We want a SCARA robot arm that hangs over the work. Our dealers sell to small assembly and packing shops where the bench has no room for a robot's base, and where the parts lie right under the mount as often as out at the edge. So it must reach every point of a circle of 550 mm radius, the middle included, with 150 mm of vertical stroke, 5 kg at the tool, and a full turn of the tool each way. Both arm joints should do 360°/s and the lift 800 mm/s. It should come back to a point within 0.05 mm. Think of about 300 a year at a middle price: cost matters, but not at the expense of accuracy.

It bolts up under a standard pair of beams, 40 mm high with 114 mm clear between them: four M8 on 196 x 134 mm, and two 6 mm dowels 134 mm apart across the beams. There's 500 mm free above the beams' underside. At its lowest the tool may be 750 mm below that face, because the benches are fixed. Two people lift it into place, so keep it under 25 kg. Grippers clamp on a 16 mm shaft and need 30 mm of it free, with a 10 mm hole right through. They also need three 4 mm air lines and a 24 V signal socket on the outer arm. I don't want any cable looping outside between the arms, since it snags.

The dealer's cabinet has 200 V servo drives for 800 W of motors in all. The cell is indoors, dry and guarded. When the power goes, the load must stay up. Dealers do the repairs on site with the robot hanging, so belts and motors have to come out in place, and the arm must find its zero again without measuring gear.

The designer's answer:

**What the full circle and 0.05 mm ask for**

The tool must pass under the shoulder, so one arm has to fold under the other. At 550 mm, 0.05 mm is an angle of about 19 arc seconds. A planetary reducer with 3 arc minutes of play would give 550 × 0.00087 = 0.5 mm, so both arm joints need reducers without backlash.

Load cases:
- Stretched out, the payload alone tilts the shoulder by 5 × 9.81 × 0.55 = 27 N m. With the arms it is about 65 N m.
- I take 0.24 s to reach 360°/s, which is 26 rad/s².
- The quill (the shaft that carries the tool) and payload hang with about 5.3 kg, or 52 N.

**Folding one arm under the other**

| Option | At the brief's limits | Result |
|---|---|---|
| Two 275 mm arms, outer one on a long column | Elbow turns ±180°, tool reaches the centre | Chosen |
| Same arms, short elbow limited to ±145° | Leaves a dead circle of 2 × 275 × sin 17.5° = 165 mm radius | Misses the middle |
| Overhead gantry | Rails over 1,100 mm long both ways | Outgrows the two beams |

The column, flange, reducer and ring leave 176 + 6 + 20 + 9 = 211 mm between the arms. The front hood is 204.5 mm high and passes with 6.5 mm to spare. The elbow hood passes 6.5 mm under the base plate, so the frame's M8 heads are counterbored.

The free height above the beams takes the base box, which is 110 mm wide and fits between them.

**Hollow joints, motors beside them**

A motor on the joint's axis would block its centre and force the cables outside. Each motor therefore stands 70 mm to one side, and a 1:1 belt drives a hollow strain-wave reducer. The reducer's crossed-roller bearing carries the tilting load. Its moment rating must be checked against the data sheet.

| Axis | Needs | Drive gives, rated / peak |
|---|---|---|
| Shoulder | 3 kg m² × 26 = 78 N m for itself, 29 more as the elbow accelerates | 63 / 137 N m, 400 W, 81:1 |
| Elbow | 16 N m for itself, 29 more as the shoulder accelerates | 24 / 56 N m, 200 W, 51:1 |
| Lift | 5.3 × (9.8 + 7) = 89 N, plus its rotor | 145 / 430 N, 100 W |
| Roll | 5 kg held 50 mm off axis, 100 rad/s²: 1.3 N m | 3.4 / 10 N m, 100 W |

The inertias are estimates. Both joint motors can overload their reducers (3 × 1.27 × 81 = 309 N m at the shoulder), so the drives must limit current.

**One shaft that lifts and turns**

A ball screw spline does both jobs on one hollow 16 mm shaft with an 11 mm bore. A separate screw beside a spline shaft would need its own guide and a travelling bridge under the hood.

The lift belt is 34:44 on a 16 mm lead: 0.32 × 44/34 × 2π/0.016 × 0.9 = 146 N. I give the roll 11.9:1, for 0.32 × 11.9 × 0.9 = 3.4 N m. One belt from a 22-tooth, 3 mm pitch pinion would need a wheel of about 250 mm in an arm 112 mm wide. Two stages, 22:84 and 18:56, fit.

If either nut turns freely, the quill can spiral down. Both motors therefore have spring brakes. The weight puts 52 × 0.016/2π × 34/44 = 0.10 N m on the lift motor. A brake that holds the motor's rated 0.32 N m has a margin of three. At rest the weight pulls the lift belt by only 0.13 / 0.021 = 6 N, a tenth of the 0.96 / 0.016 = 60 N at the motor's peak.

A brake comes out with its motor, though, and a slack belt lets go of its nut, so the quill and tool could drop on the dealer's hands. So each robot needs a split collar of 16 mm bore in its box, which isn't in the model or its parts list yet. Before either repair the front hood comes off and the collar is clamped on the quill, down against the screw nut; its grip on the grooved shaft has to be tested before release.

**Arms from one section**

Both arms are cut from one 112 × 63 mm extrusion with 7 mm top and floor: 0.88 m a robot, or 264 m a year. Castings would need two patterns and the same machined seats. Beside the elbow, the cable window leaves two strips of top about 12 mm wide. There, 22 N m over 56 mm of height gives roughly 22,000 / (56 × 165) = 2.4 MPa, where 6063-T6 yields at about 170 MPa. Stiffness matters here, not strength.

| Pieces | Material | Process and what it asks |
|---|---|---|
| Arms | 6063-T6 | Extruded, both flats milled so that joint seats are parallel |
| Base plate, motor stand | 6061-T6 | Milled |
| Neck, column, elbow flange, nut carrier, rings | 6061-T6 | Turned, then drilled; spigots or pilot bores centre them |
| Pulleys and their turned flanges | 6061-T6 | Turned; pulley grooves milled from an open side |
| Corner posts; jack block | 6061-T6; S235 | Sawn bar, drilled in jigs |
| Base shell, top panel, cable anchor | DC01 | Laser; shell folded |
| Back wall, covers, harness tray, wheel flange | 5052-H32 | Laser; tray folded |
| Motor plates, counter plate, coupling deck | S235 | Laser, zinc plated; the counter plate has a folded tab |
| Counter axle | C45 | Turned, blackened |
| Bearing spacer, stop collar | 303 | Turned |
| Cable sleeves | Acetal; 304 at the elbow | Turned |
| Hoods, end caps | ABS | Moulded, drafted, 2.5 mm walls |
| Encoder board | FR4 | Etched and assembled |

Three hundred sets are few for hood moulds. I accept the tooling for closed, light covers with screw grooves and lips. Four identical caps a robot share one tool.

Motors, reducers, quill unit, belts, bearings, seals, plugs and fittings are bought.

**Thirteen lines through the shoulder**

Motor and encoder cables, air, user line, two lamp leads and earth go down the shoulder bore. Nine lines go on through the elbow, where they fill 42% of an 18.5 mm sleeve. The sleeves keep them off the fast input shafts. At the shoulder they twist 180° over 330 mm, or 550° a metre, so the cable must be rated for 720. At the elbow a slack coil of two turns in the column takes up the motion. Air and signals end in the outer arm's floor, at its tail.

**Building and repairing it while it hangs**

The order is base and shoulder, inner arm, elbow and column, then the outer arm, built up on the bench. The quill goes in through its lift belt. The harness is threaded after the belts.

For service the base shell lifts up past its top panel, the hoods come off, and plugs under the elbow hood part the harness. The roll's intermediate pulley comes out downward on its own plate.

One belt tooth is 360/(32 × 81) = 0.14° at the shoulder and 0.22° at the elbow. An 8 mm pin through reamed holes locates each link to about ±0.04° (estimate), which is enough to find the right tooth. A 4 mm pin sets the roll, and the top stop sets the lift.

**Check against the brief**

| Target | Verdict |
|---|---|
| 550 mm, centre included | Met: 2 × 275 mm, ±180° |
| 150 mm stroke | Met, with 3 mm spare at each stop |
| 5 kg | To be tested: the drives' torque suffices by estimate, bearings and stops are unproven until the tilting load and the quill's fall onto its stop are worked out |
| Full tool turn each way | Met: ±360° |
| 360°/s, 800 mm/s | To be tested: the motors need at most 60 × 81 = 4,860 rpm of their 6,000 |
| 0.05 mm | To be tested, once the repeat errors of reducers, belts and spline nut are added up from their data sheets |
| Beam pattern and gap | Met: 2 mm each side of the box; two screw heads would pass the beam by only 0.35 mm, so the shell goes on after hanging |
| 500 mm above | Met: glands reach 217 mm; lifting the shell off takes about 410 mm |
| 750 mm below | Met: 663 mm at full stroke |
| Under 25 kg | Budget 18 kg; the pieces add up to about 20 kg, over budget but within the limit; to be weighed |
| Gripper shaft | Met: 16 mm, 33 mm free, 11 mm bore; four straight ball grooves run to the tip, and the bore ends under the closed front hood, so hoses must run outside along the arm |
| Air, signals, no outside loops | Met: three 4 mm unions and a 24 V socket in the outer arm's floor, all fed through the hollow joints |
| 200 V, 800 W | Met: 400 + 200 + 100 + 100 W |
| Load stays up | To be tested: it holds by calculation, but only while both brakes and the belts behind them hold |
| Repair in place | To be tested: the shoulder belt needs the thirteen lines disconnected in the base and their anchor unscrewed; the lift belt and second roll belt need the quill drawn out |
| Zero without gauges | Met with pins; ±0.04° at both joints is up to 0.6 mm at full reach, so taught points may need correcting |
| About 300 a year, middle price | Processes suit the volume; not costed, so the price is open until bought units and hood tools are quoted |

Weak spots, all still open:
- Shoulder and elbow have software limits only. Overrunning them would overtwist the harness, which is a wearing part. It could also tear the 200 V cables and the earth wire beside them and leave the arm live, so before release each joint still needs a trailing stop just past ±180°; room for it, and its strength against an arm at full speed, have to be worked out. Until then this need is missed: the model doesn't have these stops.
- The elbow pulley has only 0.65 mm of metal between its screw holes and bore. The pressure under the small screw heads has to be worked out, and the tightening torque set by it.
- The hood clearances of 6.5 mm leave little room for sag or a bent cover. The loaded arms' sag and tilt must be calculated; if they use up the gap, the column and neck must grow or the hoods shrink.

design.py (build123d, millimetres) builds the pieces and their assembly, and ends with product, the parts list, where each made piece names the folder of its shop programs. Its other words: bodies: what moves as one, the first standing still; joins: how the copies of a body hold; joints: a tree, each at 0 in the pose drawn; stops: copies that meet at the end of a range; couples: gears, screws, belts and cables; cables: drawn only; order: each copy with the way it comes from, and how far; show: about six seconds of the product at work; stands: false if it is held, hung or bolted down; mounted: what a wall, door or bench holds; carries: the load of its use; yearly: how many are made in a year; spec: the ratings, loads, sizes and flows of such a product; drives: what moves each axis; tools: tool points with their payload; unit: two parts of one bought reducer or screw. Part 1 of 4:

FILE: design.py
"""Hanging four-axis SCARA robot: 550 mm reach, 150 mm stroke, 5 kg."""

from collections import namedtuple
from functools import cache
from math import cos, hypot, pi, radians, sin, sqrt, tan

from build123d import *


ON = (Align.CENTER, Align.CENTER, Align.MIN)
UNDER = (Align.CENTER, Align.CENTER, Align.MAX)
UP, DOWN = 1, -1

# ---------------------------------------------------------------- ways to state sizes

PITCH = {3: 0.5, 4: 0.7, 5: 0.8, 6: 1, 8: 1, 12: 1, 20: 1.5}
CLEAR, SINK_D = {3: 3.4, 4: 4.5, 5: 5.5}, {3: 6.9, 5: 11.4}
FIT = 0.02  # play of a spigot in its H7 bore
LEAD_IN, BREAK = 0.5, 0.3

# A set of like holes: from the face at z, which looks toward way. kind: drill, tap, ream, flat (a counterbore) or sink (a countersink).
Holes = namedtuple("Holes", "kind d points z way depth blind", defaults=(False,))


def slope(angle):
    return tan(radians(angle))


def circle(pcd, count, start=0, x=0):
    turns = [radians(start + 360 * k / count) for k in range(count)]
    return [(x + pcd / 2 * cos(t), pcd / 2 * sin(t)) for t in turns]


def corners(dx, dy, x=0):
    return [(x - dx, -dy), (x + dx, -dy), (x + dx, dy), (x - dx, dy)]


def section(*steps):
    """Half section of a round piece as (radius, z), from corners (diameter, z) or (diameter, z, chamfer)."""
    plain, points = [Vector(s[0] / 2, s[1]) for s in steps], []
    for k, (step, here) in enumerate(zip(steps, plain)):
        beside = (plain[k - 1], plain[(k + 1) % len(plain)])
        points += [here + (other - here).normalized() * step[2] for other in beside] if len(step) > 2 else [here]
    return [(round(p.X, 4), round(p.Y, 4)) for p in points]


def tube(bore, outside, z0, z1, edge=0):
    return section(*[(d, z, edge) if edge and d else (d, z) for d, z in ((bore, z0), (outside, z0), (outside, z1), (bore, z1))])


def span(points):
    """Lowest and highest z of a half section."""
    return min(z for _, z in points), max(z for _, z in points)


def tap_drill_depth(holes):
    return holes.depth + 2 * PITCH[holes.d]


def countersunk(size, points, z, through):
    """Holes for ISO 10642 screws that go in from below."""
    return [Holes("drill", CLEAR[size], points, z, DOWN, through), Holes("sink", SINK_D[size], points, z, DOWN, (SINK_D[size] - CLEAR[size]) / 2)]


def moved(points, x):
    return [(x + u, v) for u, v in points]


# ---------------------------------------------------------------- bought drives

# Housed hollow strain-wave reducers; z = 0 is the seat of the outer race, and the output looks down. Screw circles as the SHF-2UH series
Reducer = namedtuple("Reducer", "d race screw pcd output drop output_pcd recess pilot pilot_h shaft bore top pulley_pcd flexspline ratio clock")
SHOULDER = Reducer(110, 16, 4, 102, 85, 32, 77, 56, 90, 11, 38, 29, 24, 33.5, 63.5, 81, 15)
ELBOW = Reducer(90, 14, 3, 84, 72, 20, 62, 45, 74, 12, 30, 21, 31, 25.5, 51, 51, 0)
RACE_SCREWS, OUTPUT_SCREWS, PULLEY_SCREWS = 12, 16, 6
RECESS_DEPTH, ROLLER, RUN, INNER_RACE_OUT = 4.5, 3, 0.05, 6

# Servo motors
Key = namedtuple("Key", "w top keyway")  # DIN 6885; top and keyway from the axis
Motor = namedtuple("Motor", "frame length brake flange pilot pilot_h screw pcd shaft shaft_l key end_screw hand", defaults=(1,))
SHOULDER_MOTOR = Motor(60, 91, 0, 7, 50, 3, 5, 70, 14, 30, Key(5, 9, 9.3), 5)  # 400 W
ELBOW_MOTOR = SHOULDER_MOTOR._replace(length=72.5)  # 200 W
ROLL_MOTOR = Motor(40, 108.5, 31, 5, 30, 2.5, 4, 46, 8, 25, Key(3, 5.2, 5.4), 3)  # 100 W with brake: the quill stays up only while both its nuts are held
LIFT_MOTOR = ROLL_MOTOR._replace(hand=-1)
ENCODER_H, MOTOR_SOCKET_Y = 20, 8

# Ball screw spline; the nuts' z = 0 is the seat of the flange
QUILL_D, QUILL_BORE, QUILL_L, QUILL_LEAD, QUILL_BALL, QUILL_FLAT = 16, 11, 330, 16, 2.4, 7
SPLINE_ANGLES, QUILL_TURNS = (68, 112, 248, 292), 17
NUT_BODY, NUT_BODY_H, NUT_FLANGE, NUT_FLANGE_T, NUT_PILOT = 42, 14, 54, 4, 32.5
NUT_SCREWS = circle(48, 6)
NOSE_D, NOSE_H, SPLINE_NUT_L = 30, 27, 46.4
SCREW_NUT_L, SCREW_NUT_FACE = 38, 24
SPLINE_FACE = SPLINE_NUT_L - NOSE_H
SPLINE_SCREWS, SCREW_NUT_SCREWS = circle(25, 4, 45), circle(25.5, 4, 45)

# HTD timing belts, all
Belt = namedtuple("Belt", "pitch width back offset groove depth tip face")
HTD5, HTD3 = Belt(5, 12, 1.7, 0.57, 3.3, 2.15, 0.45, 14), Belt(3, 9, 1.2, 0.38, 2, 1.25, 0.25, 10)
Stage = namedtuple("Stage", "belt driver driven length")
JOINT_STAGE = Stage(HTD5, 32, 32, 300)
LIFT_STAGE = Stage(HTD3, 34, 44, 252)
FIRST_STAGE, SECOND_STAGE = Stage(HTD3, 22, 84, 591), Stage(HTD5, 18, 56, 500)


def tip_d(belt, teeth):
    return round(teeth * belt.pitch / pi - 2 * belt.offset, 2)


def centres(stage):
    small, large = (teeth * stage.belt.pitch / pi for teeth in (stage.driver, stage.driven))
    free = stage.length - pi * (small + large) / 2
    return round((free + sqrt(free**2 - 2 * (large - small) ** 2)) / 4, 1)


# ---------------------------------------------------------------- skeleton

LINK = 275
ARM_W, ARM_H, ARM_BOW, ARM_EDGE = 112, 63, 90, 2.5
ARM_WALL = 7
INNER_ENDS, OUTER_ENDS = (-78, 334), (-141, 327)  # from each arm's own joint
COLUMN_H, FLANGE_T, ELBOW_RING_T, NECK_H, SHOULDER_RING_T, PLATE_T, BOX_H = 176, 6, 9, 50, 8, 15, 190
QUILL_OUT, STROKE, OVERTRAVEL, QUILL_TURN = 84, 150, 3, -140

Z_TIP = 0
Z_OUTER = Z_TIP + QUILL_OUT
Z_COLUMN = Z_OUTER + ARM_H
Z_FLANGE = Z_COLUMN + COLUMN_H
Z_ELBOW = Z_FLANGE + FLANGE_T + ELBOW.drop
Z_INNER = Z_ELBOW + ELBOW_RING_T
Z_NECK = Z_INNER + ARM_H
Z_SHOULDER = Z_NECK + NECK_H + SHOULDER.drop
Z_PLATE = Z_SHOULDER + SHOULDER_RING_T
Z_BOX = Z_PLATE + PLATE_T
Z_TOP = Z_BOX + BOX_H

# Drive places, each from its link's own joint
SHOULDER_MOTOR_X = -centres(JOINT_STAGE)
ELBOW_MOTOR_X = LINK - centres(JOINT_STAGE)
LIFT_MOTOR_X = LINK - centres(LIFT_STAGE)
COUNTER_X = LINK - centres(SECOND_STAGE)
ROLL_MOTOR_X = COUNTER_X - centres(FIRST_STAGE)
TRAVEL = 4  # of a tensioning slot

# Shoulder and elbow are at zero when a ground pin, guided by both walls of the inner arm, enters the base plate or the outer arm's top.
# Each place is from its own joint, and all the holes are reamed
JOINT_PIN_D, SHOULDER_PIN_X, ELBOW_PIN_X = 8, -70, -133
PIN_GUIDES = [(SHOULDER_PIN_X, 0), (LINK + ELBOW_PIN_X, 0)]

# ---------------------------------------------------------------- base

PLATE_L, PLATE_W, PLATE_X, PLATE_CORNER = 218, 156, -51, 1
BOX_L, BOX_W, BOX_X, SHEET, BEND_R = 170, 110, -45, 1.5, 1.5
PANEL_PLAY = 0.4
POST_H = BOX_H - SHEET
BOX_R = BEND_R + SHEET
TOP_L, TOP_W = (size - 2 * (SHEET + PANEL_PLAY) for size in (BOX_L, BOX_W))  # the top panel lies inside the shell, so that the shell lifts off past it
WALL_L, WALL_T, RETURN_L = BOX_L - 2 * BOX_R, 3, 16  # the shell's front leg returns over the back wall
WALL_Y = BOX_W / 2 - SHEET - WALL_T
POST, POST_R, POST_THREAD = 12, 2, 12
POST_X, POST_NEAR, POST_FAR = (BOX_L - POST) / 2 - SHEET, (POST - TOP_W) / 2, WALL_Y - POST / 2
# The posts bear on the two walls that are screwed to them, and have play on the other two
POSTS = [(BOX_X - POST_X, POST_NEAR), (BOX_X + POST_X - PANEL_PLAY, POST_NEAR), (BOX_X + POST_X - PANEL_PLAY, POST_FAR), (BOX_X - POST_X, POST_FAR)]
POST_WALL_ZS, POST_SHELL_ZS, POST_RETURN_ZS = (48, POST_H - 24), (70, POST_H - 44), (59, POST_H - 34)  # above a frame of 40 mm
# The shell is screwed at both ends: its rear leg to both rear posts, and its return through the back wall to the far front post
SHELL_SCREWS = [(y, z) for _, y in POSTS[::3] for z in POST_SHELL_ZS]
RETURN_SCREWS, RETURN_HOLE_D = [(POSTS[2][0], z) for z in POST_RETURN_ZS], 4
GLAND_X, GLAND_Y, GLAND_THREAD, GLAND_HIGH = 17, 18, 20, (19, 27)
AIR_INLETS, BULKHEAD, BULKHEAD_IN = [(-103, -40), (-83, -40), (-63, -40)], 12, 18
SIGNAL_TRUNK_D, POWER_TRUNK_D = 7, 14  # the power trunk has 20 cores of 0.75 mm2 and an earth of 1.5 mm2

STAND_L, STAND_H, STAND_DECK, STAND_GAP, STAND_W, STAND_FOOT_W, STAND_FOOT_T = 64, 36, 9, 60, 72, 100, 7
STAND_SLOTS = corners(18, 44)
ANCHOR_W, ANCHOR_Y, ANCHOR_R, ANCHOR_FEET, ANCHOR_H = 48, (-24, 40), 6, [(-12, 34), (12, 34)], 75
EARTH_STUDS = [(30, -19), (30, 19)]  # for the supply's earth and for the arms'

# On the back wall, as (x, height over the plate)
BOARD_AT, BOARD_L, BOARD_W, BOARD_T, BOARD_R, STANDOFF_D, STANDOFF_H = (-69, 156), 92, 56, 1.6, 2, 4.2, 10
BOARD_HOLES, BOARD_HOLE_D = corners(41.5, 23.5), 3.2
BOARD_SOCKETS = {"trunk": (31, -1.27), "shoulder": (-9, 16), "elbow": (12, 16), "lift": (-10, 2), "roll": (11, 2), "user": (12, -14), "lamp": (-10, -14), "cell": (-33, 2)}
BLOCK_AT, BLOCK_L, BLOCK_H, BLOCK_T, BLOCK_SCREWS = (-8, 108), 66, 26, 16, [(-22, 8), (22, -9)]
BLOCK_OUTLETS, BLOCK_ROW, BLOCK_INLET = {"shoulder": -26, "lift": -6, "roll": 11, "elbow": 24}, -2.5, 9.5
HOLDER_AT, HOLDER_L, HOLDER_W, HOLDER_BACK, HOLDER_SCREW, CELL_D, CELL_L = (-108, 86), 56, 16.6, 8.5, 15, 14.3, 50.3
WALL_STANDOFFS = [(BOARD_AT[0] + x, BOARD_AT[1] + z) for x, z in BOARD_HOLES]
WALL_UNIT_SCREWS = [(BLOCK_AT[0] + x, BLOCK_AT[1] + z) for x, z in BLOCK_SCREWS] + [(HOLDER_AT[0], HOLDER_AT[1] + way * HOLDER_SCREW) for way in (-1, 1)]
WALL_POST_SCREWS = [(x, z) for x, _ in POSTS[2:] for z in POST_WALL_ZS]

PLATE_BORE, PLATE_SEAT = 58, 4
FRAME_Y = 67  # the overhead frame's two members lie on the plate's top, one on each side of the box
FRAME_BOLTS = corners(98, FRAME_Y, PLATE_X)
PLATE_HOLES_BELOW = [
    Holes("tap", SHOULDER.screw, circle(SHOULDER.pcd, RACE_SCREWS, SHOULDER.clock), 0, DOWN, 12.1, True),
    Holes("drill", CLEAR[4], POSTS, 0, DOWN, PLATE_T),
    Holes("flat", 8, POSTS, 0, DOWN, 5, True),
    Holes("drill", 9, FRAME_BOLTS, 0, DOWN, PLATE_T),  # ISO 4762 M8 bolts up into the frame
    Holes("flat", 17.5, FRAME_BOLTS, 0, DOWN, 7, True),  # their heads and ISO 7089 washers, sunk so that the elbow hood passes 6 mm below
    Holes("ream", 6, [(PLATE_X, -FRAME_Y), (PLATE_X, FRAME_Y)], 0, DOWN, PLATE_T),  # ISO 2338 dowels of the frame
    Holes("ream", JOINT_PIN_D, [(SHOULDER_PIN_X, 0)], 0, DOWN, 8, True),
]
PLATE_HOLES_ABOVE = [
    Holes("tap", 4, ANCHOR_FEET + EARTH_STUDS, PLATE_T, UP, 8, True),
    Holes("tap", 5, [(SHOULDER_MOTOR_X + x, y) for x, y in STAND_SLOTS], PLATE_T, UP, 10, True),
]
STAND_HOLES = Holes("tap", SHOULDER_MOTOR.screw, circle(SHOULDER_MOTOR.pcd, 4, 45), STAND_H, UP, STAND_DECK)

# ---------------------------------------------------------------- joints

SHOULDER_RING_D, ELBOW_RING_D, RING_SEAL, RING_GROOVE = 113, 93, 1.5, (2.1, 1.15)
NECK_D, NECK_FOOT_D, COLUMN_D, COLUMN_FOOT_D, FOOT_H, HEAD_D, HEAD_H = 88, 96, 77, 95, 9, 96, 28
MARK_L, MARK_DEPTH = 10, 0.4  # the match mark across the elbow flange and the column's head
NECK_BORE, NECK_ROOF, COLUMN_BORE, HEAD_RECESS, HEAD_RECESS_H = 50, 12, 50, 72, 7
SPIGOT_D, SPIGOT_H, SPIGOT_SEAT, OUTPUT_SPIGOT_H = 54, 3, 4, 2.5
FOOT_PCD, DOWEL_D, DOWEL_L, DOWEL_OUT, DOWEL_PRESS = 67, 4, 10, 4, 0.03
FOOT_SCREWS, FOOT_DOWEL = circle(FOOT_PCD, 8, 22.5), circle(FOOT_PCD, 1)
HEAD_SCREWS = circle(88, 12, 15)
HEAD_DOWEL, HEAD_FIT = circle(84, 1, 180), 0.06  # an f7 spigot, so that the dowel finds its hole
# A sleeve shields the harness from each reducer's fast input. Its stub is pressed into the seat of the neck or flange, down to its collar.
# The elbow's is a thin steel tube, which leaves the lines the most room and doesn't bend toward the pulley
Sleeve = namedtuple("Sleeve", "d bore seat press collar length stub")
SHOULDER_SLEEVE, ELBOW_SLEEVE = Sleeve(26, 23, 26, 0.08, 50, 76, 15), Sleeve(20, 18.5, 22, 0.05, 25, 90, 12)
SEAL_GAP = RECESS_DEPTH - OUTPUT_SPIGOT_H
SLEEVE_COLLAR_T, OUTPUT_SEAL = SEAL_GAP - 0.2, 2.5  # the collar never holds the joint's faces apart
SEAL_BOSS, SLEEVE_FLARE = 39, 1.2  # the elbow's O-ring lies round a boss of the flange
MOUTH_D, MOUTH_GRIP, MOUTH_H, MOUTH_FLARE, MOUTH_PRESS, MOUTH_LIP = 26, 10, 4, 3, 0.08, 0.2  # a rounded acetal mouth covers the steel sleeve's top edge


def ring_section(reducer, d, t):
    wide, deep = RING_GROOVE
    return section((reducer.pilot, deep, BREAK), (reducer.pilot + 2 * wide, deep), (reducer.pilot + 2 * wide, 0), (d, 0, LEAD_IN), (d, t, LEAD_IN), (reducer.pilot, t, LEAD_IN))


def ring_holes(reducer, t):
    return Holes("drill", CLEAR[reducer.screw], circle(reducer.pcd, RACE_SCREWS, reducer.clock), t, UP, t)


def output_screws(reducer):
    return circle(reducer.output_pcd, OUTPUT_SCREWS, 180 / OUTPUT_SCREWS)


def sleeve_section(s, *lower_edge):
    stub = s.seat + s.press
    return section((s.bore, -s.stub, *lower_edge), (stub, -s.stub, BREAK), (stub, 0), (s.collar, 0), (s.collar, SLEEVE_COLLAR_T), (s.d, SLEEVE_COLLAR_T),
                   (s.d, s.length, BREAK), (s.bore, s.length, 0.2))


SHOULDER_TUBE, ELBOW_TUBE = sleeve_section(SHOULDER_SLEEVE, LEAD_IN), sleeve_section(ELBOW_SLEEVE)
MOUTH_BORE = ELBOW_SLEEVE.bore - MOUTH_LIP
SLEEVE_MOUTH = section((ELBOW_SLEEVE.d - MOUTH_PRESS, -MOUTH_GRIP, LEAD_IN), (MOUTH_D, -MOUTH_GRIP, BREAK), (MOUTH_D, MOUTH_H, BREAK), (MOUTH_BORE, MOUTH_H), (MOUTH_BORE, 0),
                       (ELBOW_SLEEVE.d - MOUTH_PRESS, 0))
SHOULDER_RING, SHOULDER_RING_HOLES = ring_section(SHOULDER, SHOULDER_RING_D, SHOULDER_RING_T), ring_holes(SHOULDER, SHOULDER_RING_T)
ELBOW_RING, ELBOW_RING_HOLES = ring_section(ELBOW, ELBOW_RING_D, ELBOW_RING_T), ring_holes(ELBOW, ELBOW_RING_T)
FOOT_HOLES = [Holes("tap", 5, FOOT_SCREWS, 0, DOWN, 11, True), Holes("ream", DOWEL_D - DOWEL_PRESS, FOOT_DOWEL, 0, DOWN, DOWEL_L - DOWEL_OUT, True)]
NECK = section(
    (NECK_BORE, -SPIGOT_H, LEAD_IN), (SPIGOT_D - FIT, -SPIGOT_H, LEAD_IN), (SPIGOT_D - FIT, 0), (NECK_FOOT_D, 0, BREAK), (NECK_FOOT_D, FOOT_H, LEAD_IN),
    (NECK_D, FOOT_H), (NECK_D, NECK_H, 1), (SHOULDER.recess - FIT, NECK_H), (SHOULDER.recess - FIT, NECK_H + OUTPUT_SPIGOT_H, BREAK),
    (SHOULDER_SLEEVE.seat, NECK_H + OUTPUT_SPIGOT_H, LEAD_IN), (SHOULDER_SLEEVE.seat, NECK_H - NECK_ROOF, LEAD_IN), (NECK_BORE, NECK_H - NECK_ROOF))
NECK_HOLES = [Holes("flat", 7.5, output_screws(SHOULDER), 0, DOWN, NECK_H - NECK_ROOF, True), Holes("drill", CLEAR[4], output_screws(SHOULDER), NECK_H, UP, NECK_ROOF)]
COLUMN = section(
    (COLUMN_BORE, -SPIGOT_H, BREAK), (SPIGOT_D - FIT, -SPIGOT_H, LEAD_IN), (SPIGOT_D - FIT, 0), (COLUMN_FOOT_D, 0, BREAK), (COLUMN_FOOT_D, FOOT_H, LEAD_IN),
    (COLUMN_D, FOOT_H), (COLUMN_D, COLUMN_H - HEAD_H), (HEAD_D, COLUMN_H - HEAD_H, LEAD_IN), (HEAD_D, COLUMN_H, LEAD_IN),
    (HEAD_RECESS, COLUMN_H, LEAD_IN), (HEAD_RECESS, COLUMN_H - HEAD_RECESS_H), (COLUMN_BORE, COLUMN_H - HEAD_RECESS_H, LEAD_IN))
HEAD_HOLES = [Holes("drill", CLEAR[3], HEAD_SCREWS, COLUMN_H, UP, HEAD_H), Holes("ream", DOWEL_D - DOWEL_PRESS, HEAD_DOWEL, COLUMN_H, UP, DOWEL_L - DOWEL_OUT, True)]
FLANGE_TOP = FLANGE_T + OUTPUT_SPIGOT_H
ELBOW_FLANGE = section(
    (ELBOW_SLEEVE.seat, -SPIGOT_H, LEAD_IN), (HEAD_RECESS - HEAD_FIT, -SPIGOT_H, LEAD_IN), (HEAD_RECESS - HEAD_FIT, 0), (HEAD_D, 0, BREAK), (HEAD_D, FLANGE_T, LEAD_IN),
    (ELBOW.recess - FIT, FLANGE_T), (ELBOW.recess - FIT, FLANGE_TOP, BREAK), (SEAL_BOSS, FLANGE_TOP), (SEAL_BOSS, FLANGE_TOP + SLEEVE_COLLAR_T, BREAK),
    (ELBOW_SLEEVE.collar + 2, FLANGE_TOP + SLEEVE_COLLAR_T, BREAK), (ELBOW_SLEEVE.collar + 2, FLANGE_TOP), (ELBOW_SLEEVE.seat, FLANGE_TOP, LEAD_IN))
FLANGE_HOLES = [Holes("drill", CLEAR[3], output_screws(ELBOW), FLANGE_T, UP, FLANGE_T + SPIGOT_H), Holes("tap", 3, HEAD_SCREWS, FLANGE_T, UP, FLANGE_T),
                Holes("ream", DOWEL_D + FIT, HEAD_DOWEL, FLANGE_T, UP, FLANGE_T)]

# ---------------------------------------------------------------- motor plates, pulleys and quill fittings, all

MOTOR_PLATE_T, MOTOR_PLATE_R = 5, 4
MotorPlate = namedtuple("MotorPlate", "length width slots motor")
ELBOW_PLATE, WRIST_PLATE = MotorPlate(90, 72, corners(37, 30), ELBOW_MOTOR), MotorPlate(46, 70, corners(15, 29), ROLL_MOTOR)
Z_SHOULDER_MOTOR, Z_ELBOW_MOTOR, Z_LIFT_MOTOR = Z_BOX + STAND_H, Z_NECK + MOTOR_PLATE_T, Z_COLUMN + MOTOR_PLATE_T
# The roll motor stands on spacers on the arm's floor, so that its belt runs close to its front bearing and under the harness
ROLL_SPACER_H = 18
Z_ROLL_MOTOR = Z_OUTER + ARM_WALL + ROLL_SPACER_H + MOTOR_PLATE_T

# A ring of teeth from z up; it is cut from the side that looks toward way, and a rim closes the other side.
# Every pulley has a flange under its belt and every driver one over it too, as has the wheel at the far end of the long first roll belt.
Teeth = namedtuple("Teeth", "belt count z way")
RIM_T, RIM_H, PULLEY_SEAT, END_FLANGE_T, FLARE = 1.5, 2.5, 2, 2, 0.5
JOINT_BELT_Z, LIFT_BELT_Z, FIRST_BELT_Z = -32, -27, -17  # from the motor's flange
HUB_TOP, SET_SCREW_Z = -6, -11.5
Z_JOINT_BELTS = (Z_SHOULDER_MOTOR + JOINT_BELT_Z, Z_ELBOW_MOTOR + JOINT_BELT_Z)
Z_LIFT_BELT, Z_FIRST_BELT = Z_LIFT_MOTOR + LIFT_BELT_Z, Z_ROLL_MOTOR + FIRST_BELT_Z
Z_SECOND_BELT = Z_FIRST_BELT + HTD3.face + RIM_T + FLARE
RING_FLANGE_T, FLANGE_PRESS = 3, 0.05
CARRIER_D, CARRIER_T, CARRIER_SEAT, CARRIER_SPIGOT_H, CARRIER_SCREWS = 74, 10, 54, 5, circle(64, 4, 45)
Z_SCREW_NUT = Z_COLUMN + CARRIER_T


def rim_d(teeth):
    return round(tip_d(teeth.belt, teeth.count) + 2 * RIM_H)


def motor_pulley_section(teeth, bore, hub):
    d, top = tip_d(teeth.belt, teeth.count), teeth.z + teeth.belt.face
    return section((bore, teeth.z, BREAK), (d, teeth.z, BREAK), (d, top), (rim_d(teeth), top, BREAK), (rim_d(teeth), top + RIM_T, BREAK), (hub, top + RIM_T), (hub, HUB_TOP, BREAK), (bore, HUB_TOP, LEAD_IN))


def flared_rim(teeth, t):
    return [(rim_d(teeth), -t), (rim_d(teeth), -FLARE), (tip_d(teeth.belt, teeth.count), 0)]


def ring_flange_section(teeth, bore):
    """Is pressed onto a pulley's spigot, against its teeth at z = 0."""
    return section((bore, -RING_FLANGE_T), *flared_rim(teeth, RING_FLANGE_T), (bore, 0, BREAK))


def spigot_height(teeth, motor):
    return -teeth.z - motor.shaft_l


def end_flange_section(teeth, motor):
    """Lies under a motor's pulley, at z = 0; its spigot is screwed against the shaft's end, and so sets the belt's height."""
    spigot, high = motor.shaft - 0.1, spigot_height(teeth, motor)
    return section((0, -END_FLANGE_T), *flared_rim(teeth, END_FLANGE_T), (spigot, 0), (spigot, high, BREAK), (0, high))


def face_pulley_section(teeth, seat, hub, bore, pocket, web):
    """A pulley that is screwed onto an end face at z = 0, with its flange toward that face."""
    d, top = tip_d(teeth.belt, teeth.count), teeth.z + teeth.belt.face
    back = [(hub, -PULLEY_SEAT, BREAK), (hub, teeth.z - RIM_T), (rim_d(teeth), teeth.z - RIM_T, BREAK)]
    inside = [(pocket, top, BREAK), (pocket, web), (bore, web, BREAK)] if pocket else [(bore, top, BREAK)]
    return section((bore, 0, BREAK), (seat, 0), (seat, -PULLEY_SEAT, LEAD_IN), *back, (rim_d(teeth), teeth.z, BREAK), (d, teeth.z), (d, top, BREAK), *inside)


MOTOR_TEETH = Teeth(HTD5, JOINT_STAGE.driver, JOINT_BELT_Z, DOWN)
PINION_TEETH = Teeth(HTD3, FIRST_STAGE.driver, FIRST_BELT_Z, UP)
LIFT_TEETH = Teeth(HTD3, LIFT_STAGE.driver, LIFT_BELT_Z, DOWN)
LARGE_HUB, SMALL_HUB, LARGE_SET_SCREW, SMALL_SET_SCREW = 30, 19, 4, 3
MOTOR_PULLEY = motor_pulley_section(MOTOR_TEETH, SHOULDER_MOTOR.shaft, LARGE_HUB)
LIFT_PULLEY = motor_pulley_section(LIFT_TEETH, LIFT_MOTOR.shaft, SMALL_HUB)
# The roll pinion has its teeth toward the motor and its hub flush with the shaft's end: the belt pulls 12 mm from the flange, with 90 N at peak torque
PINION_TOP, PINION_TIP_D, PINION_SPIGOT, PINION_SCREW_Z = FIRST_BELT_Z + HTD3.face, tip_d(HTD3, PINION_TEETH.count), 15, -21.5
ROLL_PINION = section(
    (ROLL_MOTOR.shaft, -ROLL_MOTOR.shaft_l, BREAK), (SMALL_HUB, -ROLL_MOTOR.shaft_l, BREAK), (SMALL_HUB, FIRST_BELT_Z - RIM_T), (rim_d(PINION_TEETH), FIRST_BELT_Z - RIM_T, BREAK),
    (rim_d(PINION_TEETH), FIRST_BELT_Z, BREAK), (PINION_TIP_D, FIRST_BELT_Z), (PINION_TIP_D, PINION_TOP, BREAK), (PINION_SPIGOT + FLANGE_PRESS, PINION_TOP),
    (PINION_SPIGOT + FLANGE_PRESS, PINION_TOP + RING_FLANGE_T, BREAK), (ROLL_MOTOR.shaft, PINION_TOP + RING_FLANGE_T, LEAD_IN))
PINION_FLANGE = ring_flange_section(PINION_TEETH, PINION_SPIGOT)

SHOULDER_TEETH = Teeth(HTD5, JOINT_STAGE.driven, Z_JOINT_BELTS[0] - Z_SHOULDER - SHOULDER.top, UP)
ELBOW_TEETH = Teeth(HTD5, JOINT_STAGE.driven, Z_JOINT_BELTS[1] - Z_ELBOW - ELBOW.top, UP)
SPLINE_TEETH = Teeth(HTD5, SECOND_STAGE.driven, Z_SECOND_BELT - Z_OUTER - SPLINE_FACE, UP)
JOINT_WEB, SPLINE_WEB, QUILL_PASSAGE = SHOULDER_TEETH.z + HTD5.face, 5.5, 18
SHOULDER_PULLEY = face_pulley_section(SHOULDER_TEETH, SHOULDER.shaft, 44, SHOULDER.bore - 1, 0, JOINT_WEB)
ELBOW_PULLEY = face_pulley_section(ELBOW_TEETH, ELBOW.shaft, 36, ELBOW.bore, 33, JOINT_WEB)
SPLINE_PULLEY = face_pulley_section(SPLINE_TEETH, NUT_PILOT, 80, QUILL_PASSAGE, 74, SPLINE_WEB)
SHOULDER_PULLEY_HOLES = Holes("drill", CLEAR[3], circle(SHOULDER.pulley_pcd, PULLEY_SCREWS), JOINT_WEB, UP, JOINT_WEB)
# Bore and screw circle are those of the reducer's input shaft; the pilot bears the belt's pull, and the screws, whose small heads stay outside the bore, only clamp
ELBOW_PULLEY_HOLES = Holes("drill", 3.2, circle(ELBOW.pulley_pcd, PULLEY_SCREWS), JOINT_WEB, UP, JOINT_WEB)
SPLINE_PULLEY_HOLES = Holes("drill", CLEAR[3], SPLINE_SCREWS, SPLINE_WEB, UP, SPLINE_WEB)
ZERO_PIN_D, ZERO_PIN_PCD, ZERO_PIN_ANGLE = 4, 59, 90  # the roll is at zero when a pin goes up through the arm's floor into the spline pulley
ZERO_PIN_HOLE = Holes("ream", ZERO_PIN_D, circle(ZERO_PIN_PCD, 1, ZERO_PIN_ANGLE - QUILL_TURN), -PULLEY_SEAT, DOWN, PULLEY_SEAT + SPLINE_WEB)

NUT_TEETH = Teeth(HTD3, LIFT_STAGE.driven, Z_LIFT_BELT - Z_SCREW_NUT + SCREW_NUT_FACE, UP)
NUT_WEB, NUT_TIP_D = RIM_T - NUT_TEETH.z, tip_d(HTD3, NUT_TEETH.count)
NUT_PULLEY = section(
    (QUILL_PASSAGE, -NUT_WEB, BREAK), (rim_d(NUT_TEETH), -NUT_WEB, BREAK), (rim_d(NUT_TEETH), NUT_TEETH.z, BREAK), (NUT_TIP_D, NUT_TEETH.z),
    (NUT_TIP_D, PULLEY_SEAT, BREAK), (NUT_PILOT, PULLEY_SEAT, LEAD_IN), (NUT_PILOT, 0), (QUILL_PASSAGE, 0, BREAK))
NUT_PULLEY_HOLES = Holes("drill", CLEAR[3], SCREW_NUT_SCREWS, 0, UP, NUT_WEB)

BEARING_BORE, BEARING_D, BEARING_W, BEARING_SPAN, BEARING_SHOULDER = 10, 19, 5, 21, 12.5  # two 6800 bearings
BEARING_SEAT, BEARING_JOURNAL = BEARING_D - 0.01, BEARING_BORE + 0.005  # M7 and k5
# The counter pulley's z = 0 is the top of its pinion, and its z runs down to the wheel
Z_COUNTER = Z_SECOND_BELT + HTD5.face
COUNTER_PINION, COUNTER_WHEEL = Teeth(HTD5, SECOND_STAGE.driver, 0, DOWN), Teeth(HTD3, FIRST_STAGE.driven, Z_COUNTER - Z_FIRST_BELT - HTD3.face, UP)
COUNTER_END, COUNTER_WEB, COUNTER_POCKET = COUNTER_WHEEL.z + HTD3.face, BEARING_SPAN + 2, 54
COUNTER_SPIGOT, WHEEL_SCREWS = 22, circle(64, 4, 45)
LAND_D, LAND_END = 17, BEARING_SPAN - BEARING_W - 0.1  # the land between the outer rings holds the pulley both ways
COUNTER_PULLEY = section(
    (BEARING_SEAT, -RING_FLANGE_T, LEAD_IN), (COUNTER_SPIGOT + FLANGE_PRESS, -RING_FLANGE_T, BREAK), (COUNTER_SPIGOT + FLANGE_PRESS, 0),
    (tip_d(HTD5, COUNTER_PINION.count), 0, BREAK), (tip_d(HTD5, COUNTER_PINION.count), HTD5.face), (rim_d(COUNTER_PINION), HTD5.face),
    (rim_d(COUNTER_PINION) + 2 * RIM_H, COUNTER_WHEEL.z - RIM_T), (rim_d(COUNTER_WHEEL), COUNTER_WHEEL.z - RIM_T, BREAK), (rim_d(COUNTER_WHEEL), COUNTER_WHEEL.z, BREAK),
    (tip_d(HTD3, COUNTER_WHEEL.count), COUNTER_WHEEL.z), (tip_d(HTD3, COUNTER_WHEEL.count), COUNTER_END, BREAK), (COUNTER_POCKET, COUNTER_END, BREAK),
    (COUNTER_POCKET, COUNTER_WEB), (BEARING_SEAT, COUNTER_WEB, LEAD_IN), (BEARING_SEAT, LAND_END), (LAND_D, LAND_END), (LAND_D, BEARING_W), (BEARING_SEAT, BEARING_W))
COUNTER_HOLES = Holes("tap", 3, WHEEL_SCREWS, COUNTER_END, UP, 8, True)
COUNTER_FLANGE = ring_flange_section(COUNTER_PINION, COUNTER_SPIGOT)

# Axle, bearings and pulley stand on a plate that closes a window in the arm's floor, and come out downward with it.
# The plate slides in a recess; the jack screw draws its tab back, and so tightens the second roll belt.
COUNTER_PLATE_L, COUNTER_PLATE_W, COUNTER_PLATE_T, COUNTER_SINK, COUNTER_SLOTS = 100, 96, 3, 4, corners(40, 43)
TAB_X, TAB_W, TAB_DROP, TAB_R = -57, 20, 11, 3
JACK, JACK_L, JACK_X, JACK_SCREWS = 10, 26, 54, [(0, -8), (0, 8)]
TAB_HOLE_Z = COUNTER_PLATE_T - COUNTER_SINK - JACK / 2
AXLE_FOOT_D, AXLE_FOOT_T, AXLE_SCREWS, AXLE_SEAT = 40, 7, corners(10, 10), Z_COUNTER - BEARING_SPAN - Z_OUTER - COUNTER_SINK
AXLE_TOP = AXLE_SEAT + BEARING_SPAN - BREAK
AXLE = section((0, 0), (AXLE_FOOT_D, 0, LEAD_IN), (AXLE_FOOT_D, AXLE_FOOT_T, LEAD_IN), (BEARING_SHOULDER, AXLE_FOOT_T), (BEARING_SHOULDER, AXLE_SEAT),
               (BEARING_JOURNAL, AXLE_SEAT), (BEARING_JOURNAL, AXLE_TOP, LEAD_IN), (0, AXLE_TOP))
AXLE_HOLES = [Holes("tap", 4, AXLE_SCREWS, AXLE_FOOT_T, UP, AXLE_FOOT_T), Holes("tap", 5, [(0, 0)], AXLE_TOP, UP, 11, True)]
BEARING_SPACER = tube(BEARING_BORE + 0.2, BEARING_SHOULDER, 0, BEARING_SPAN - 2 * BEARING_W, 0.2)

CARRIER = section((NUT_BODY, -CARRIER_SPIGOT_H, LEAD_IN), (CARRIER_SEAT - FIT, -CARRIER_SPIGOT_H, LEAD_IN), (CARRIER_SEAT - FIT, 0), (CARRIER_D, 0, LEAD_IN), (CARRIER_D, CARRIER_T, LEAD_IN), (NUT_BODY, CARRIER_T, LEAD_IN))
CARRIER_HOLES = [Holes("drill", CLEAR[4], CARRIER_SCREWS, CARRIER_T, UP, CARRIER_T), Holes("tap", 3, NUT_SCREWS, CARRIER_T, UP, 7.5, True)]
COLLAR_D, COLLAR_T, COLLAR_Z, BUFFER_D, BUFFER_T = 30, 8, 33, 32, 6
COLLAR = tube(QUILL_D, COLLAR_D, 0, COLLAR_T, LEAD_IN)
CLAMP_COLLAR_D, CLAMP_COLLAR_T, CLAMP_COLLAR_SCREW, QUILL_WAIST = 32, 10, 11.5, 15  # the upper stop is clamped into a waist of the quill, whose shoulder would bear a fall
LIFT_UP = QUILL_OUT - NOSE_H - COLLAR_Z - COLLAR_T
LIFT_DOWN = LIFT_UP - STROKE - 2 * OVERTRAVEL
UPPER_COLLAR_Z = Z_SCREW_NUT + SCREW_NUT_L - SCREW_NUT_FACE - LIFT_DOWN + BUFFER_T - Z_TIP

# ---------------------------------------------------------------- plugs and what holds the harness, all

POWER_D, SIGNAL_D, AIR_D, EARTH_D, LEAD_D, CORE_D = 4.4, 4, 4, 3, 2.5, 1.5

# The nose of a plug and the place of its keyway: no family enters another's socket, and each axis has its own code
Plug = namedtuple("Plug", "x y code", defaults=(0,))
POWER_PLUG, ENCODER_PLUG, USER_PLUG, TRUNK_PLUG = Plug(9, 7), Plug(10, 4), Plug(7.5, 7.5), Plug(43, 10)  # the trunk's has 2 x 10 poles at 4.2 mm
CODES = {"shoulder": -3, "elbow": -1.5, "lift": 1.5, "roll": 3}
POWER_CODED, ENCODER_CODED = ({axis: family._replace(code=code) for axis, code in CODES.items()} for family in (POWER_PLUG, ENCODER_PLUG))
NOSE_L, GRIP_L, GRIP_WALL, SOCKET_L, SOCKET_WALL, SOCKET_OUT, KEYWAY, PLUG_PLAY = 8, 9, 1, 12, 1.5, 7, 1, 0.1

# A slit collar squeezes a rubber insert round every line: over the shoulder, over the elbow and at the column's foot
CLAMP_BORE, CLAMP_D, CLAMP_H, CLAMP_SCREW_R, CLAMP_PASSAGE, CLAMP_SQUEEZE, SLIT = 26, 46, 15, 18, 24, 0.3, 1.5
CLAMP_TURNS = {"shoulder": 180, "elbow": -90, "column": 0}
SHOULDER_BUNDLE, ELBOW_BUNDLE, LAMP_LEADS = 17, 12, [(-1.7, 1.7), (-1.7, -1.7)]  # each bundle passes its sleeve as wide as it is clamped, 0.8 mm or more from the wall
GROMMET_HOLE = 30

# The tray's legs wall the elbow belt in; the lines are tied to their outsides, five lanes on each side
TRAY_X, TRAY_W, TRAY_H, TRAY_HOLE, TRAY_SCREWS = (90, 308), 62, 47, 40, corners(22, 18, ELBOW_MOTOR_X)
TIE_XS, TIE_Z, TIE_H, TIE_W, TIE_T, TIE_SLOT = (105, 160), 23, 27, 3.6, 1, (5, 2)
TIE_SLOTS = [(x, TIE_Z + way * (TIE_H + TIE_T) / 2) for x in TIE_XS for way in (-1, 1)]
LANE_Y, LANE_X = (TRAY_W + POWER_D) / 2, [-20] + [-12 + 13 * k for k in range(4)]  # where each lane rises, from the elbow

# The harness parts on a deck under the elbow hood, so that the elbow belt or the outer arm comes off alone
DECK_H, DECK_T, DECK_R, DECK_FEET, COUPLING_Y = 25, 2, 3, [(34, -20), (34, 20)], 31
DECK = [(-24, -38), (39, -38), (39, -13), (23, -13), (23, 13), (39, 13), (39, 38), (-24, 38)]
Coupling = namedtuple("Coupling", "plug lane side")
COUPLINGS = {
    "Roll power": Coupling(POWER_CODED["roll"], 1, 1), "Roll signal": Coupling(ENCODER_CODED["roll"], 1, -1), "User line": Coupling(USER_PLUG, 2, 1),
    "Lift power": Coupling(POWER_CODED["lift"], 4, 1), "Lift signal": Coupling(ENCODER_CODED["lift"], 4, -1)}
AIR_LANES, UNION_THREAD, UNION_UP, UNION_DOWN = [(3, 1), (3, -1), (2, -1)], 8, 12, 14  # as (lane, side)

# Clips hang the lift motor's lines under the outer arm's top, over both roll belts; they are screwed on through the counter pulley's window
CLIP_XS, CLIP_Y, CLIP_OUT, CLIP_Z, CLIP_W, CLIP_H, CLIP_THREAD = (COUNTER_X - 20, COUNTER_X + 20), 24.5, 7.5, 12, 8, 12.5, 4.5
CLIPS = [(x, way * CLIP_Y) for x in CLIP_XS for way in (-1, 1)]
LUG_T, LUG_BARREL, LUG_L = 0.8, 7, 8


def clamp_screws(turn=0):
    """Both lie on the clamp's fixed side, so that its other jaw can close."""
    return circle(2 * CLAMP_SCREW_R, 4, turn)[2:]


def on_deck(lane, side):
    return LANE_X[lane], side * COUPLING_Y


def in_shoulder(lane, side):
    return circle(SHOULDER_BUNDLE, 1, side * (18 + 36 * lane))[0]


def in_elbow(lane, side, bundle=ELBOW_BUNDLE, turn=0):
    return circle(bundle, 1, side * (202.5 - 45 * lane) + turn)[0]


def line_d(lane, side):
    return POWER_D if side > 0 and lane in (0, 1, 4) else SIGNAL_D


def socket_size(plug, play=0):
    return plug.x + 2 * (SOCKET_WALL + play), plug.y + 2 * (SOCKET_WALL + play)


ANCHOR_HOLES = [(CLEAR[3], clamp_screws(CLAMP_TURNS["shoulder"])), (CLEAR[4], ANCHOR_FEET), (CLAMP_PASSAGE, [(0, 0)])]
DECK_HOLES = [(CLEAR[3], clamp_screws(CLAMP_TURNS["elbow"])), (CLEAR[4], DECK_FEET), (UNION_THREAD + PANEL_PLAY, [on_deck(*lane) for lane in AIR_LANES]), (CLAMP_PASSAGE, [(0, 0)])]
DECK_WINDOWS = [(socket_size(c.plug, PLUG_PLAY), on_deck(c.lane, c.side)) for c in COUPLINGS.values()]

# ---------------------------------------------------------------- hoods and end caps

HOOD_WALL, LIP_T, LIP_R, LIP_BLEND, HOOD_EDGE, SCALLOP_D, DRAFT = 2.5, 3.5, 2, 0.6, 3.5, 7, 1
# x: from its arm's joint; drafts: rear, front, sides; rounds: rear and front corners; roof: (x, z, radius); scallop: draft of the screw grooves;
#   knee: (z, angle, blend) where the sides lean further in
Hood = namedtuple("Hood", "x lip screws rear front half drafts rounds bow roof scallop knee", defaults=(None,))
LONG_LIP, LONG_SCREWS = (173, 94), [(x, y) for x in (-83, 0, 83) for y in (-43.5, 43.5)]
ELBOW_HOOD = Hood(235.5, LONG_LIP, LONG_SCREWS, -81, 85, 43, (2, 2, 3), (7, 5), 0, [(-82, 57, 0), (-73, 83.5, 28), (9, 83.5, 80), (90, 67, 0)], 1.7, (67, 18, 12))
REAR_HOOD = Hood(-90.5, (94, 91), corners(42.5, 42, -1), -44, 41.5, 41, (3, 1, 2), (6.5, 5), 0, [(-50, 126, 0), (50, 126, 0)], 1.4)
FRONT_HOOD = Hood(237.5, LONG_LIP, LONG_SCREWS, -82, 82, 43, (1, 5, 5), (6, 10), 3, [(-85, 103, 0), (22, 204.5, 16), (90, 204.5, 0)], 3)
CAP_T, CAP_ROUND, CAP_EDGE, CAP_SINK_D, CAP_SEAT = 7.5, 6, 2, 7.5, 3.5
INSIDE_BLEND, BOSS_BLEND, BOSS_WALL = 1, 1.25, 2

# ---------------------------------------------------------------- arms

PORTS, PORT_THREAD = corners(48, 23.5), 8
ARM_ROOM, ARM_ROOM_R = [(39.5, ARM_H / 2 - ARM_WALL), (39.5, 18.5), (45, 18.5), (50, 13)], 2  # a quarter of the hollow
# The section is extruded with a pad of stock on both flats. Each is milled off from end to end, the second with the arm lying on the first,
#   so that neck, elbow ring, column, nut carrier and spline nut all seat on machined, parallel faces
PAD_W, PAD_STOCK = 96, 1
Cover = namedtuple("Cover", "length screws")
ACCESS_COVER, BELT_COVER = Cover(88, corners(37, 35)), Cover(66, corners(26, 35))
COVER_W, COVER_T, COVER_R, COVER_PLAY, HATCH_D = 84, 3, 7, 0.3, 54
ROOT_HATCH, BELT_HATCH = (0, ACCESS_COVER), (213, BELT_COVER)  # hand holes in the floor as (x, cover); the second reaches the wrist's belts
# The user's lines end in the floor of the outer arm's tail, where a hand plugs them in with the end cap off; by (lane, side)
USER_X, USER_PITCH = -129, 16
USER_PORTS = {lane: (USER_X, USER_PITCH * k) for k, lane in enumerate([(3, -1), (2, -1), (2, 1), (3, 1)], -1)}
AIR_PORTS, SOCKET_PORT = [USER_PORTS[lane] for lane in AIR_LANES], USER_PORTS[2, 1]
USER_THREAD_L, USER_HEX_T = 19, 3
HOSE_CLIP_HOLES = [(-60, 30), (JACK_X, 30), (255, 34)]  # the user's hoses are clipped under the arm as far as the quill
LAMP_AT, LAMP_THREAD, LAMP_D, LAMP_OUT, LAMP_IN = (-56, -22.5), 8, 11, 5, 18
ELBOW_HOLE, WRIST_MOTOR_HOLE = 58, 54
# Windows in the inner arm's top as (length, width, corner radius, x, y): under the motor, and for the harness on both sides of the elbow pulley
MOTOR_WINDOW, CABLE_WINDOW = (64, 58, 5.5, ELBOW_MOTOR_X, 0), (50, 77, 5.5, LINK, 0)
LANE_WINDOWS = [(24, 12, 5.5, LINK + 21, way * 32.5) for way in (-1, 1)]
# In the outer arm: the roll motor goes down through its top and is pushed forward by ROLL_HOOK to take its belt; the pinion's hub dips into the floor
ROLL_HOOK, HUB_POCKET_W, HUB_POCKET_DEPTH = 18, 23, 4
ROLL_WINDOWS = [(52, 72, 5.5, ROLL_MOTOR_X, 0), (30, 44, 5.5, -69, 0)]
HUB_POCKET = (HUB_POCKET_W + ROLL_HOOK + TRAVEL / 2, HUB_POCKET_W, 9, ROLL_MOTOR_X + (ROLL_HOOK - TRAVEL / 2) / 2, 0)
COUNTER_WINDOW_W, COUNTER_WINDOW_DEPTH = rim_d(COUNTER_WHEEL) + 4, 14
COUNTER_RECESS = (COUNTER_PLATE_L / 2 - TAB_X + TRAVEL + 1, COUNTER_PLATE_W + 2 * COVER_PLAY, COVER_R, COUNTER_X + (COUNTER_PLATE_L / 2 + TAB_X) / 2, 0)
RISER_D, LIFT_RISER = 16, (172, 28.5)  # a plug of the lift motor passes
RISERS = [(LIFT_RISER[0], way * LIFT_RISER[1]) for way in (-1, 1)]
INNER_EARTHS, OUTER_EARTH = [(309, -7), (309, 7)], (-59, -31)


def hood_holes(*hoods):
    return Holes("tap", 3, [p for h in hoods for p in moved(h.screws, h.x)], ARM_H, UP, 8, True)


def hatch_holes(*hatches):
    return Holes("tap", 3, [p for x, cover in hatches for p in moved(cover.screws, x)], COVER_T, DOWN, ARM_WALL - COVER_T)


# Both arms hang from their joint in the same way
ROOT_ABOVE = [Holes("drill", CLEAR[5], FOOT_SCREWS, ARM_H, UP, ARM_WALL), Holes("ream", DOWEL_D + FIT, FOOT_DOWEL, ARM_H, UP, DOWEL_OUT + 0.3, True)]
ROOT_BELOW = [Holes("drill", 10, FOOT_SCREWS, COVER_T, DOWN, ARM_WALL - COVER_T)]
INNER_HATCHES, OUTER_HATCHES = [ROOT_HATCH], [ROOT_HATCH, BELT_HATCH]
ELBOW_SCREWS = moved(ELBOW_RING_HOLES.points, LINK)

INNER_ABOVE = ROOT_ABOVE + [
    hood_holes(ELBOW_HOOD), Holes("tap", 4, moved(ELBOW_PLATE.slots, ELBOW_MOTOR_X) + moved(DECK_FEET, LINK) + INNER_EARTHS, ARM_H, UP, ARM_WALL),
    Holes("ream", JOINT_PIN_D, PIN_GUIDES, ARM_H, UP, ARM_H)]
INNER_BELOW = ROOT_BELOW + [
    hatch_holes(*INNER_HATCHES), Holes("tap", 3, [p for p in ELBOW_SCREWS if abs(p[1]) < ARM_ROOM[0][0]] + TRAY_SCREWS, 0, DOWN, ARM_WALL),
    Holes("tap", 3, [p for p in ELBOW_SCREWS if abs(p[1]) > ARM_ROOM[0][0]], 0, DOWN, 8, True),
    Holes("drill", LAMP_THREAD + PANEL_PLAY, [LAMP_AT], 0, DOWN, ARM_WALL)]
RACE_CLEARS = [(x, y) for x, y in ELBOW_SCREWS if x < LINK and abs(y) < TRAY_W / 2]
TRAY_HOLES = [(CLEAR[3], TRAY_SCREWS), (5, RACE_CLEARS), (JOINT_PIN_D + 2, PIN_GUIDES[1:]), (TRAY_HOLE, [(LINK, 0)])]
OUTER_ABOVE = ROOT_ABOVE + [
    hood_holes(REAR_HOOD, FRONT_HOOD), Holes("tap", 4, moved(WRIST_PLATE.slots, LIFT_MOTOR_X) + moved(CARRIER_SCREWS, LINK) + [OUTER_EARTH], ARM_H, UP, ARM_WALL),
    Holes("drill", RISER_D, RISERS, ARM_H, UP, ARM_WALL), Holes("drill", CLEAR[3], clamp_screws(CLAMP_TURNS["column"]), ARM_H - SPIGOT_SEAT, UP, ARM_WALL - SPIGOT_SEAT),
    Holes("ream", JOINT_PIN_D, [(ELBOW_PIN_X, 0)], ARM_H, UP, ARM_WALL)]
FLOOR_SCREWS, ROLL_SPACERS = moved(JACK_SCREWS, JACK_X), moved(WRIST_PLATE.slots, ROLL_MOTOR_X)
OUTER_BELOW = ROOT_BELOW + [
    hatch_holes(*OUTER_HATCHES), Holes("tap", 3, moved(NUT_SCREWS, LINK) + FLOOR_SCREWS, 0, DOWN, ARM_WALL), Holes("tap", 4, HOSE_CLIP_HOLES + ROLL_SPACERS, 0, DOWN, ARM_WALL),
    Holes("tap", 4, moved(COUNTER_SLOTS, COUNTER_X), COUNTER_SINK, DOWN, COUNTER_WINDOW_DEPTH - COUNTER_SINK),
    Holes("drill", UNION_THREAD + PANEL_PLAY, AIR_PORTS, 0, DOWN, ARM_WALL), Holes("drill", BULKHEAD + 0.5, [SOCKET_PORT], 0, DOWN, ARM_WALL),
    Holes("ream", ZERO_PIN_D, circle(ZERO_PIN_PCD, 1, ZERO_PIN_ANGLE, LINK), 0, DOWN, ARM_WALL)]
CLIP_HOLES = Holes("tap", 3, CLIPS, ARM_H - ARM_WALL, DOWN, CLIP_THREAD, True)
# Bored seats (x, diameter, z of the mouth, way, depth) and milled windows (x, diameter) in the top wall
ROOT_SEAT = (0, SPIGOT_D, ARM_H, UP, SPIGOT_SEAT)
INNER_SEATS = [ROOT_SEAT, (LINK, ELBOW.pilot, 0, DOWN, ARM_WALL)]
OUTER_SEATS = [ROOT_SEAT, (LINK, CARRIER_SEAT, ARM_H, UP, ARM_WALL), (LINK, NUT_BODY, 0, DOWN, ARM_WALL)]
INNER_WINDOWS = [(0, GROMMET_HOLE), (LINK, ELBOW_HOLE)]
OUTER_WINDOWS = [(0, CLAMP_PASSAGE), (LIFT_MOTOR_X, WRIST_MOTOR_HOLE)]


# ================================================================ features that many pieces share

def outline(points, plane=Plane.XZ):
    with BuildSketch(plane) as sketch:
        with BuildLine():
            Polyline(*points, close=True)
        make_face()
    return sketch.sketch


def facing(z, way, x=0, y=0):
    return Plane((x, y, z), x_dir=(1, 0, 0), z_dir=(0, 0, way))


def drill(*sets):
    """Cuts sets of holes into the part that is being built."""
    for h in sets:
        with Locations(*[facing(h.z, h.way, x, y) for x, y in h.points]):
            if h.kind == "sink":
                Cone(h.d / 2 - h.depth, h.d / 2, h.depth, align=UNDER, mode=Mode.SUBTRACT)
            else:
                Cylinder(h.d / 2, h.depth, align=UNDER, mode=Mode.SUBTRACT)
            if h.kind == "tap" and h.blind:
                Cylinder((h.d - PITCH[h.d]) / 2, tap_drill_depth(h), align=UNDER, mode=Mode.SUBTRACT)


def seat(x, d, z, way, depth):
    """A bored seat with its lead-in."""
    with Locations(facing(z, way, x)):
        Cylinder(d / 2, depth, align=UNDER, mode=Mode.SUBTRACT)
        Cone(d / 2, d / 2 + LEAD_IN, LEAD_IN, align=UNDER, mode=Mode.SUBTRACT)


def slots(points, width, z=0):
    with BuildSketch(Plane.XY.offset(z)) as sketch:
        with Locations(*points):
            SlotCenterToCenter(TRAVEL, width)
    return sketch.sketch


def groove_centres(teeth):
    """Centres of a groove's round floor, on +x, and of the round on the tooth tip beside it."""
    belt = teeth.belt
    rim = tip_d(belt, teeth.count) / 2
    floor, crest, apart = rim - belt.depth + belt.groove / 2, rim - belt.tip + 0.05, belt.groove / 2 + belt.tip
    x = (floor**2 + crest**2 - apart**2) / (2 * floor)
    return Vector(floor, 0), Vector(x, sqrt(crest**2 - x**2))


def grooves(teeth):
    belt, (floor, tip) = teeth.belt, groove_centres(teeth)
    flank, crest = tip + (floor - tip).normalized() * belt.tip, tip + tip.normalized() * belt.tip
    with BuildSketch() as groove:
        with BuildLine():
            ThreePointArc(flank, (floor.X - belt.groove / 2, 0), (flank.X, -flank.Y))
            for way in (-1, 1):
                RadiusArc((flank.X, way * flank.Y), (crest.X, way * crest.Y), -way * belt.tip)
                Line((crest.X, way * crest.Y), (crest.X + 1, 0))
        make_face()
    with BuildSketch(Plane.XY.offset(teeth.z)) as sketch:
        with PolarLocations(0, teeth.count):
            add(groove.sketch)
    return sketch.sketch


def radial_tap(d, z, length):
    with Locations(Plane((0, 0, z), z_dir=(1, 0, 0))):
        Cylinder(d / 2, length, align=ON, mode=Mode.SUBTRACT)


def match_mark(z):
    return outline([(HEAD_D / 2 - MARK_DEPTH, 0), (HEAD_D / 2 + MARK_DEPTH, -2 * MARK_DEPTH), (HEAD_D / 2 + MARK_DEPTH, 2 * MARK_DEPTH)], Plane.XY.offset(z))


def rounded_windows(z, *windows):
    """windows: (length, width, corner radius, x, y)"""
    with BuildSketch(Plane.XY.offset(z)) as sketch:
        for *sizes, x, y in windows:
            with Locations((x, y)):
                RectangleRounded(*sizes)
    return sketch.sketch


def round_holes(sets):
    """sets: (diameter, points)"""
    with BuildSketch() as sketch:
        for d, points in sets:
            with Locations(*points):
                Circle(d / 2)
    return sketch.sketch


def hexagon(flats, z=0):
    with BuildSketch(Plane.XY.offset(z)) as sketch:
        RegularPolygon(flats / 2, 6, major_radius=False)
    return sketch.sketch


def turned(points, *holes):
    with BuildPart() as part:
        revolve(outline(points), Axis.Z)
        drill(*holes)
    return part.part


# ================================================================ base

def make_base_plate():
    with BuildPart() as part:
        with Locations((PLATE_X, 0)):
            Box(PLATE_L, PLATE_W, PLATE_T, align=ON)
        chamfer(part.edges().filter_by(Axis.Z), PLATE_CORNER)
        Cylinder(PLATE_BORE / 2, PLATE_T, align=ON, mode=Mode.SUBTRACT)
        seat(0, SHOULDER.pilot, 0, DOWN, PLATE_SEAT)
        drill(*PLATE_HOLES_BELOW, *PLATE_HOLES_ABOVE)
    return part.part


def make_corner_post():
    with BuildPart() as part:
        with BuildSketch():
            RectangleRounded(POST, POST, POST_R)
        extrude(amount=POST_H)
        drill(Holes("tap", 4, [(0, 0)], 0, DOWN, POST_THREAD, True), Holes("tap", 4, [(0, 0)], POST_H, UP, POST_THREAD, True))
        with Locations(*[Plane((0, 0, z), z_dir=(0, 1, 0)) for z in POST_WALL_ZS + POST_RETURN_ZS], *[Plane((0, 0, z), z_dir=(1, 0, 0)) for z in POST_SHELL_ZS]):
            Cylinder(3 / 2, POST, mode=Mode.SUBTRACT)
    return part.part


def make_base_shell():
    with BuildPart() as part:
        with BuildSketch():
            with Locations((BOX_X, 0)):
                RectangleRounded(BOX_L, BOX_W, BOX_R)
                RectangleRounded(BOX_L - 2 * SHEET, BOX_W - 2 * SHEET, BEND_R, mode=Mode.SUBTRACT)
            with Locations((BOX_X - BOX_L / 2, BOX_W / 2)):
                Rectangle(BOX_L - RETURN_L, BOX_R, align=(Align.MIN, Align.MAX), mode=Mode.SUBTRACT)
        extrude(amount=BOX_H)
        with Locations(*[Plane((BOX_X - BOX_L / 2, y, z), z_dir=(1, 0, 0)) for y, z in SHELL_SCREWS]):
            Cylinder(CLEAR[3] / 2, SHEET, align=ON, mode=Mode.SUBTRACT)
        with Locations(*[Plane((x, BOX_W / 2, z), z_dir=(0, -1, 0)) for x, z in RETURN_SCREWS]):
            Cylinder(RETURN_HOLE_D / 2, SHEET, align=ON, mode=Mode.SUBTRACT)
    return part.part


WALL_HOLES = [(CLEAR[3], WALL_UNIT_SCREWS), (RETURN_HOLE_D, RETURN_SCREWS), (STANDOFF_D, WALL_STANDOFFS)]


def make_back_wall():  # its own screws lie flush, so that the shell's return slides over them
    with BuildPart() as part:
        with BuildSketch():
            with Locations((BOX_X, POST_H / 2)):
                Rectangle(WALL_L, POST_H)
            add(round_holes(WALL_HOLES), mode=Mode.SUBTRACT)
        extrude(amount=WALL_T)
        drill(*countersunk(3, WALL_POST_SCREWS, 0, WALL_T))
    return part.part


TOP_PANEL_HOLES = [(CLEAR[4], POSTS), (GLAND_THREAD + PANEL_PLAY, [(GLAND_X, -GLAND_Y), (GLAND_X, GLAND_Y)]), (BULKHEAD + PANEL_PLAY, AIR_INLETS)]


def make_top_panel():
    with BuildPart() as part:
        with BuildSketch():
            with Locations((BOX_X, 0)):
                RectangleRounded(TOP_L, TOP_W, BEND_R)
            add(round_holes(TOP_PANEL_HOLES), mode=Mode.SUBTRACT)
        extrude(amount=SHEET)
    return part.part
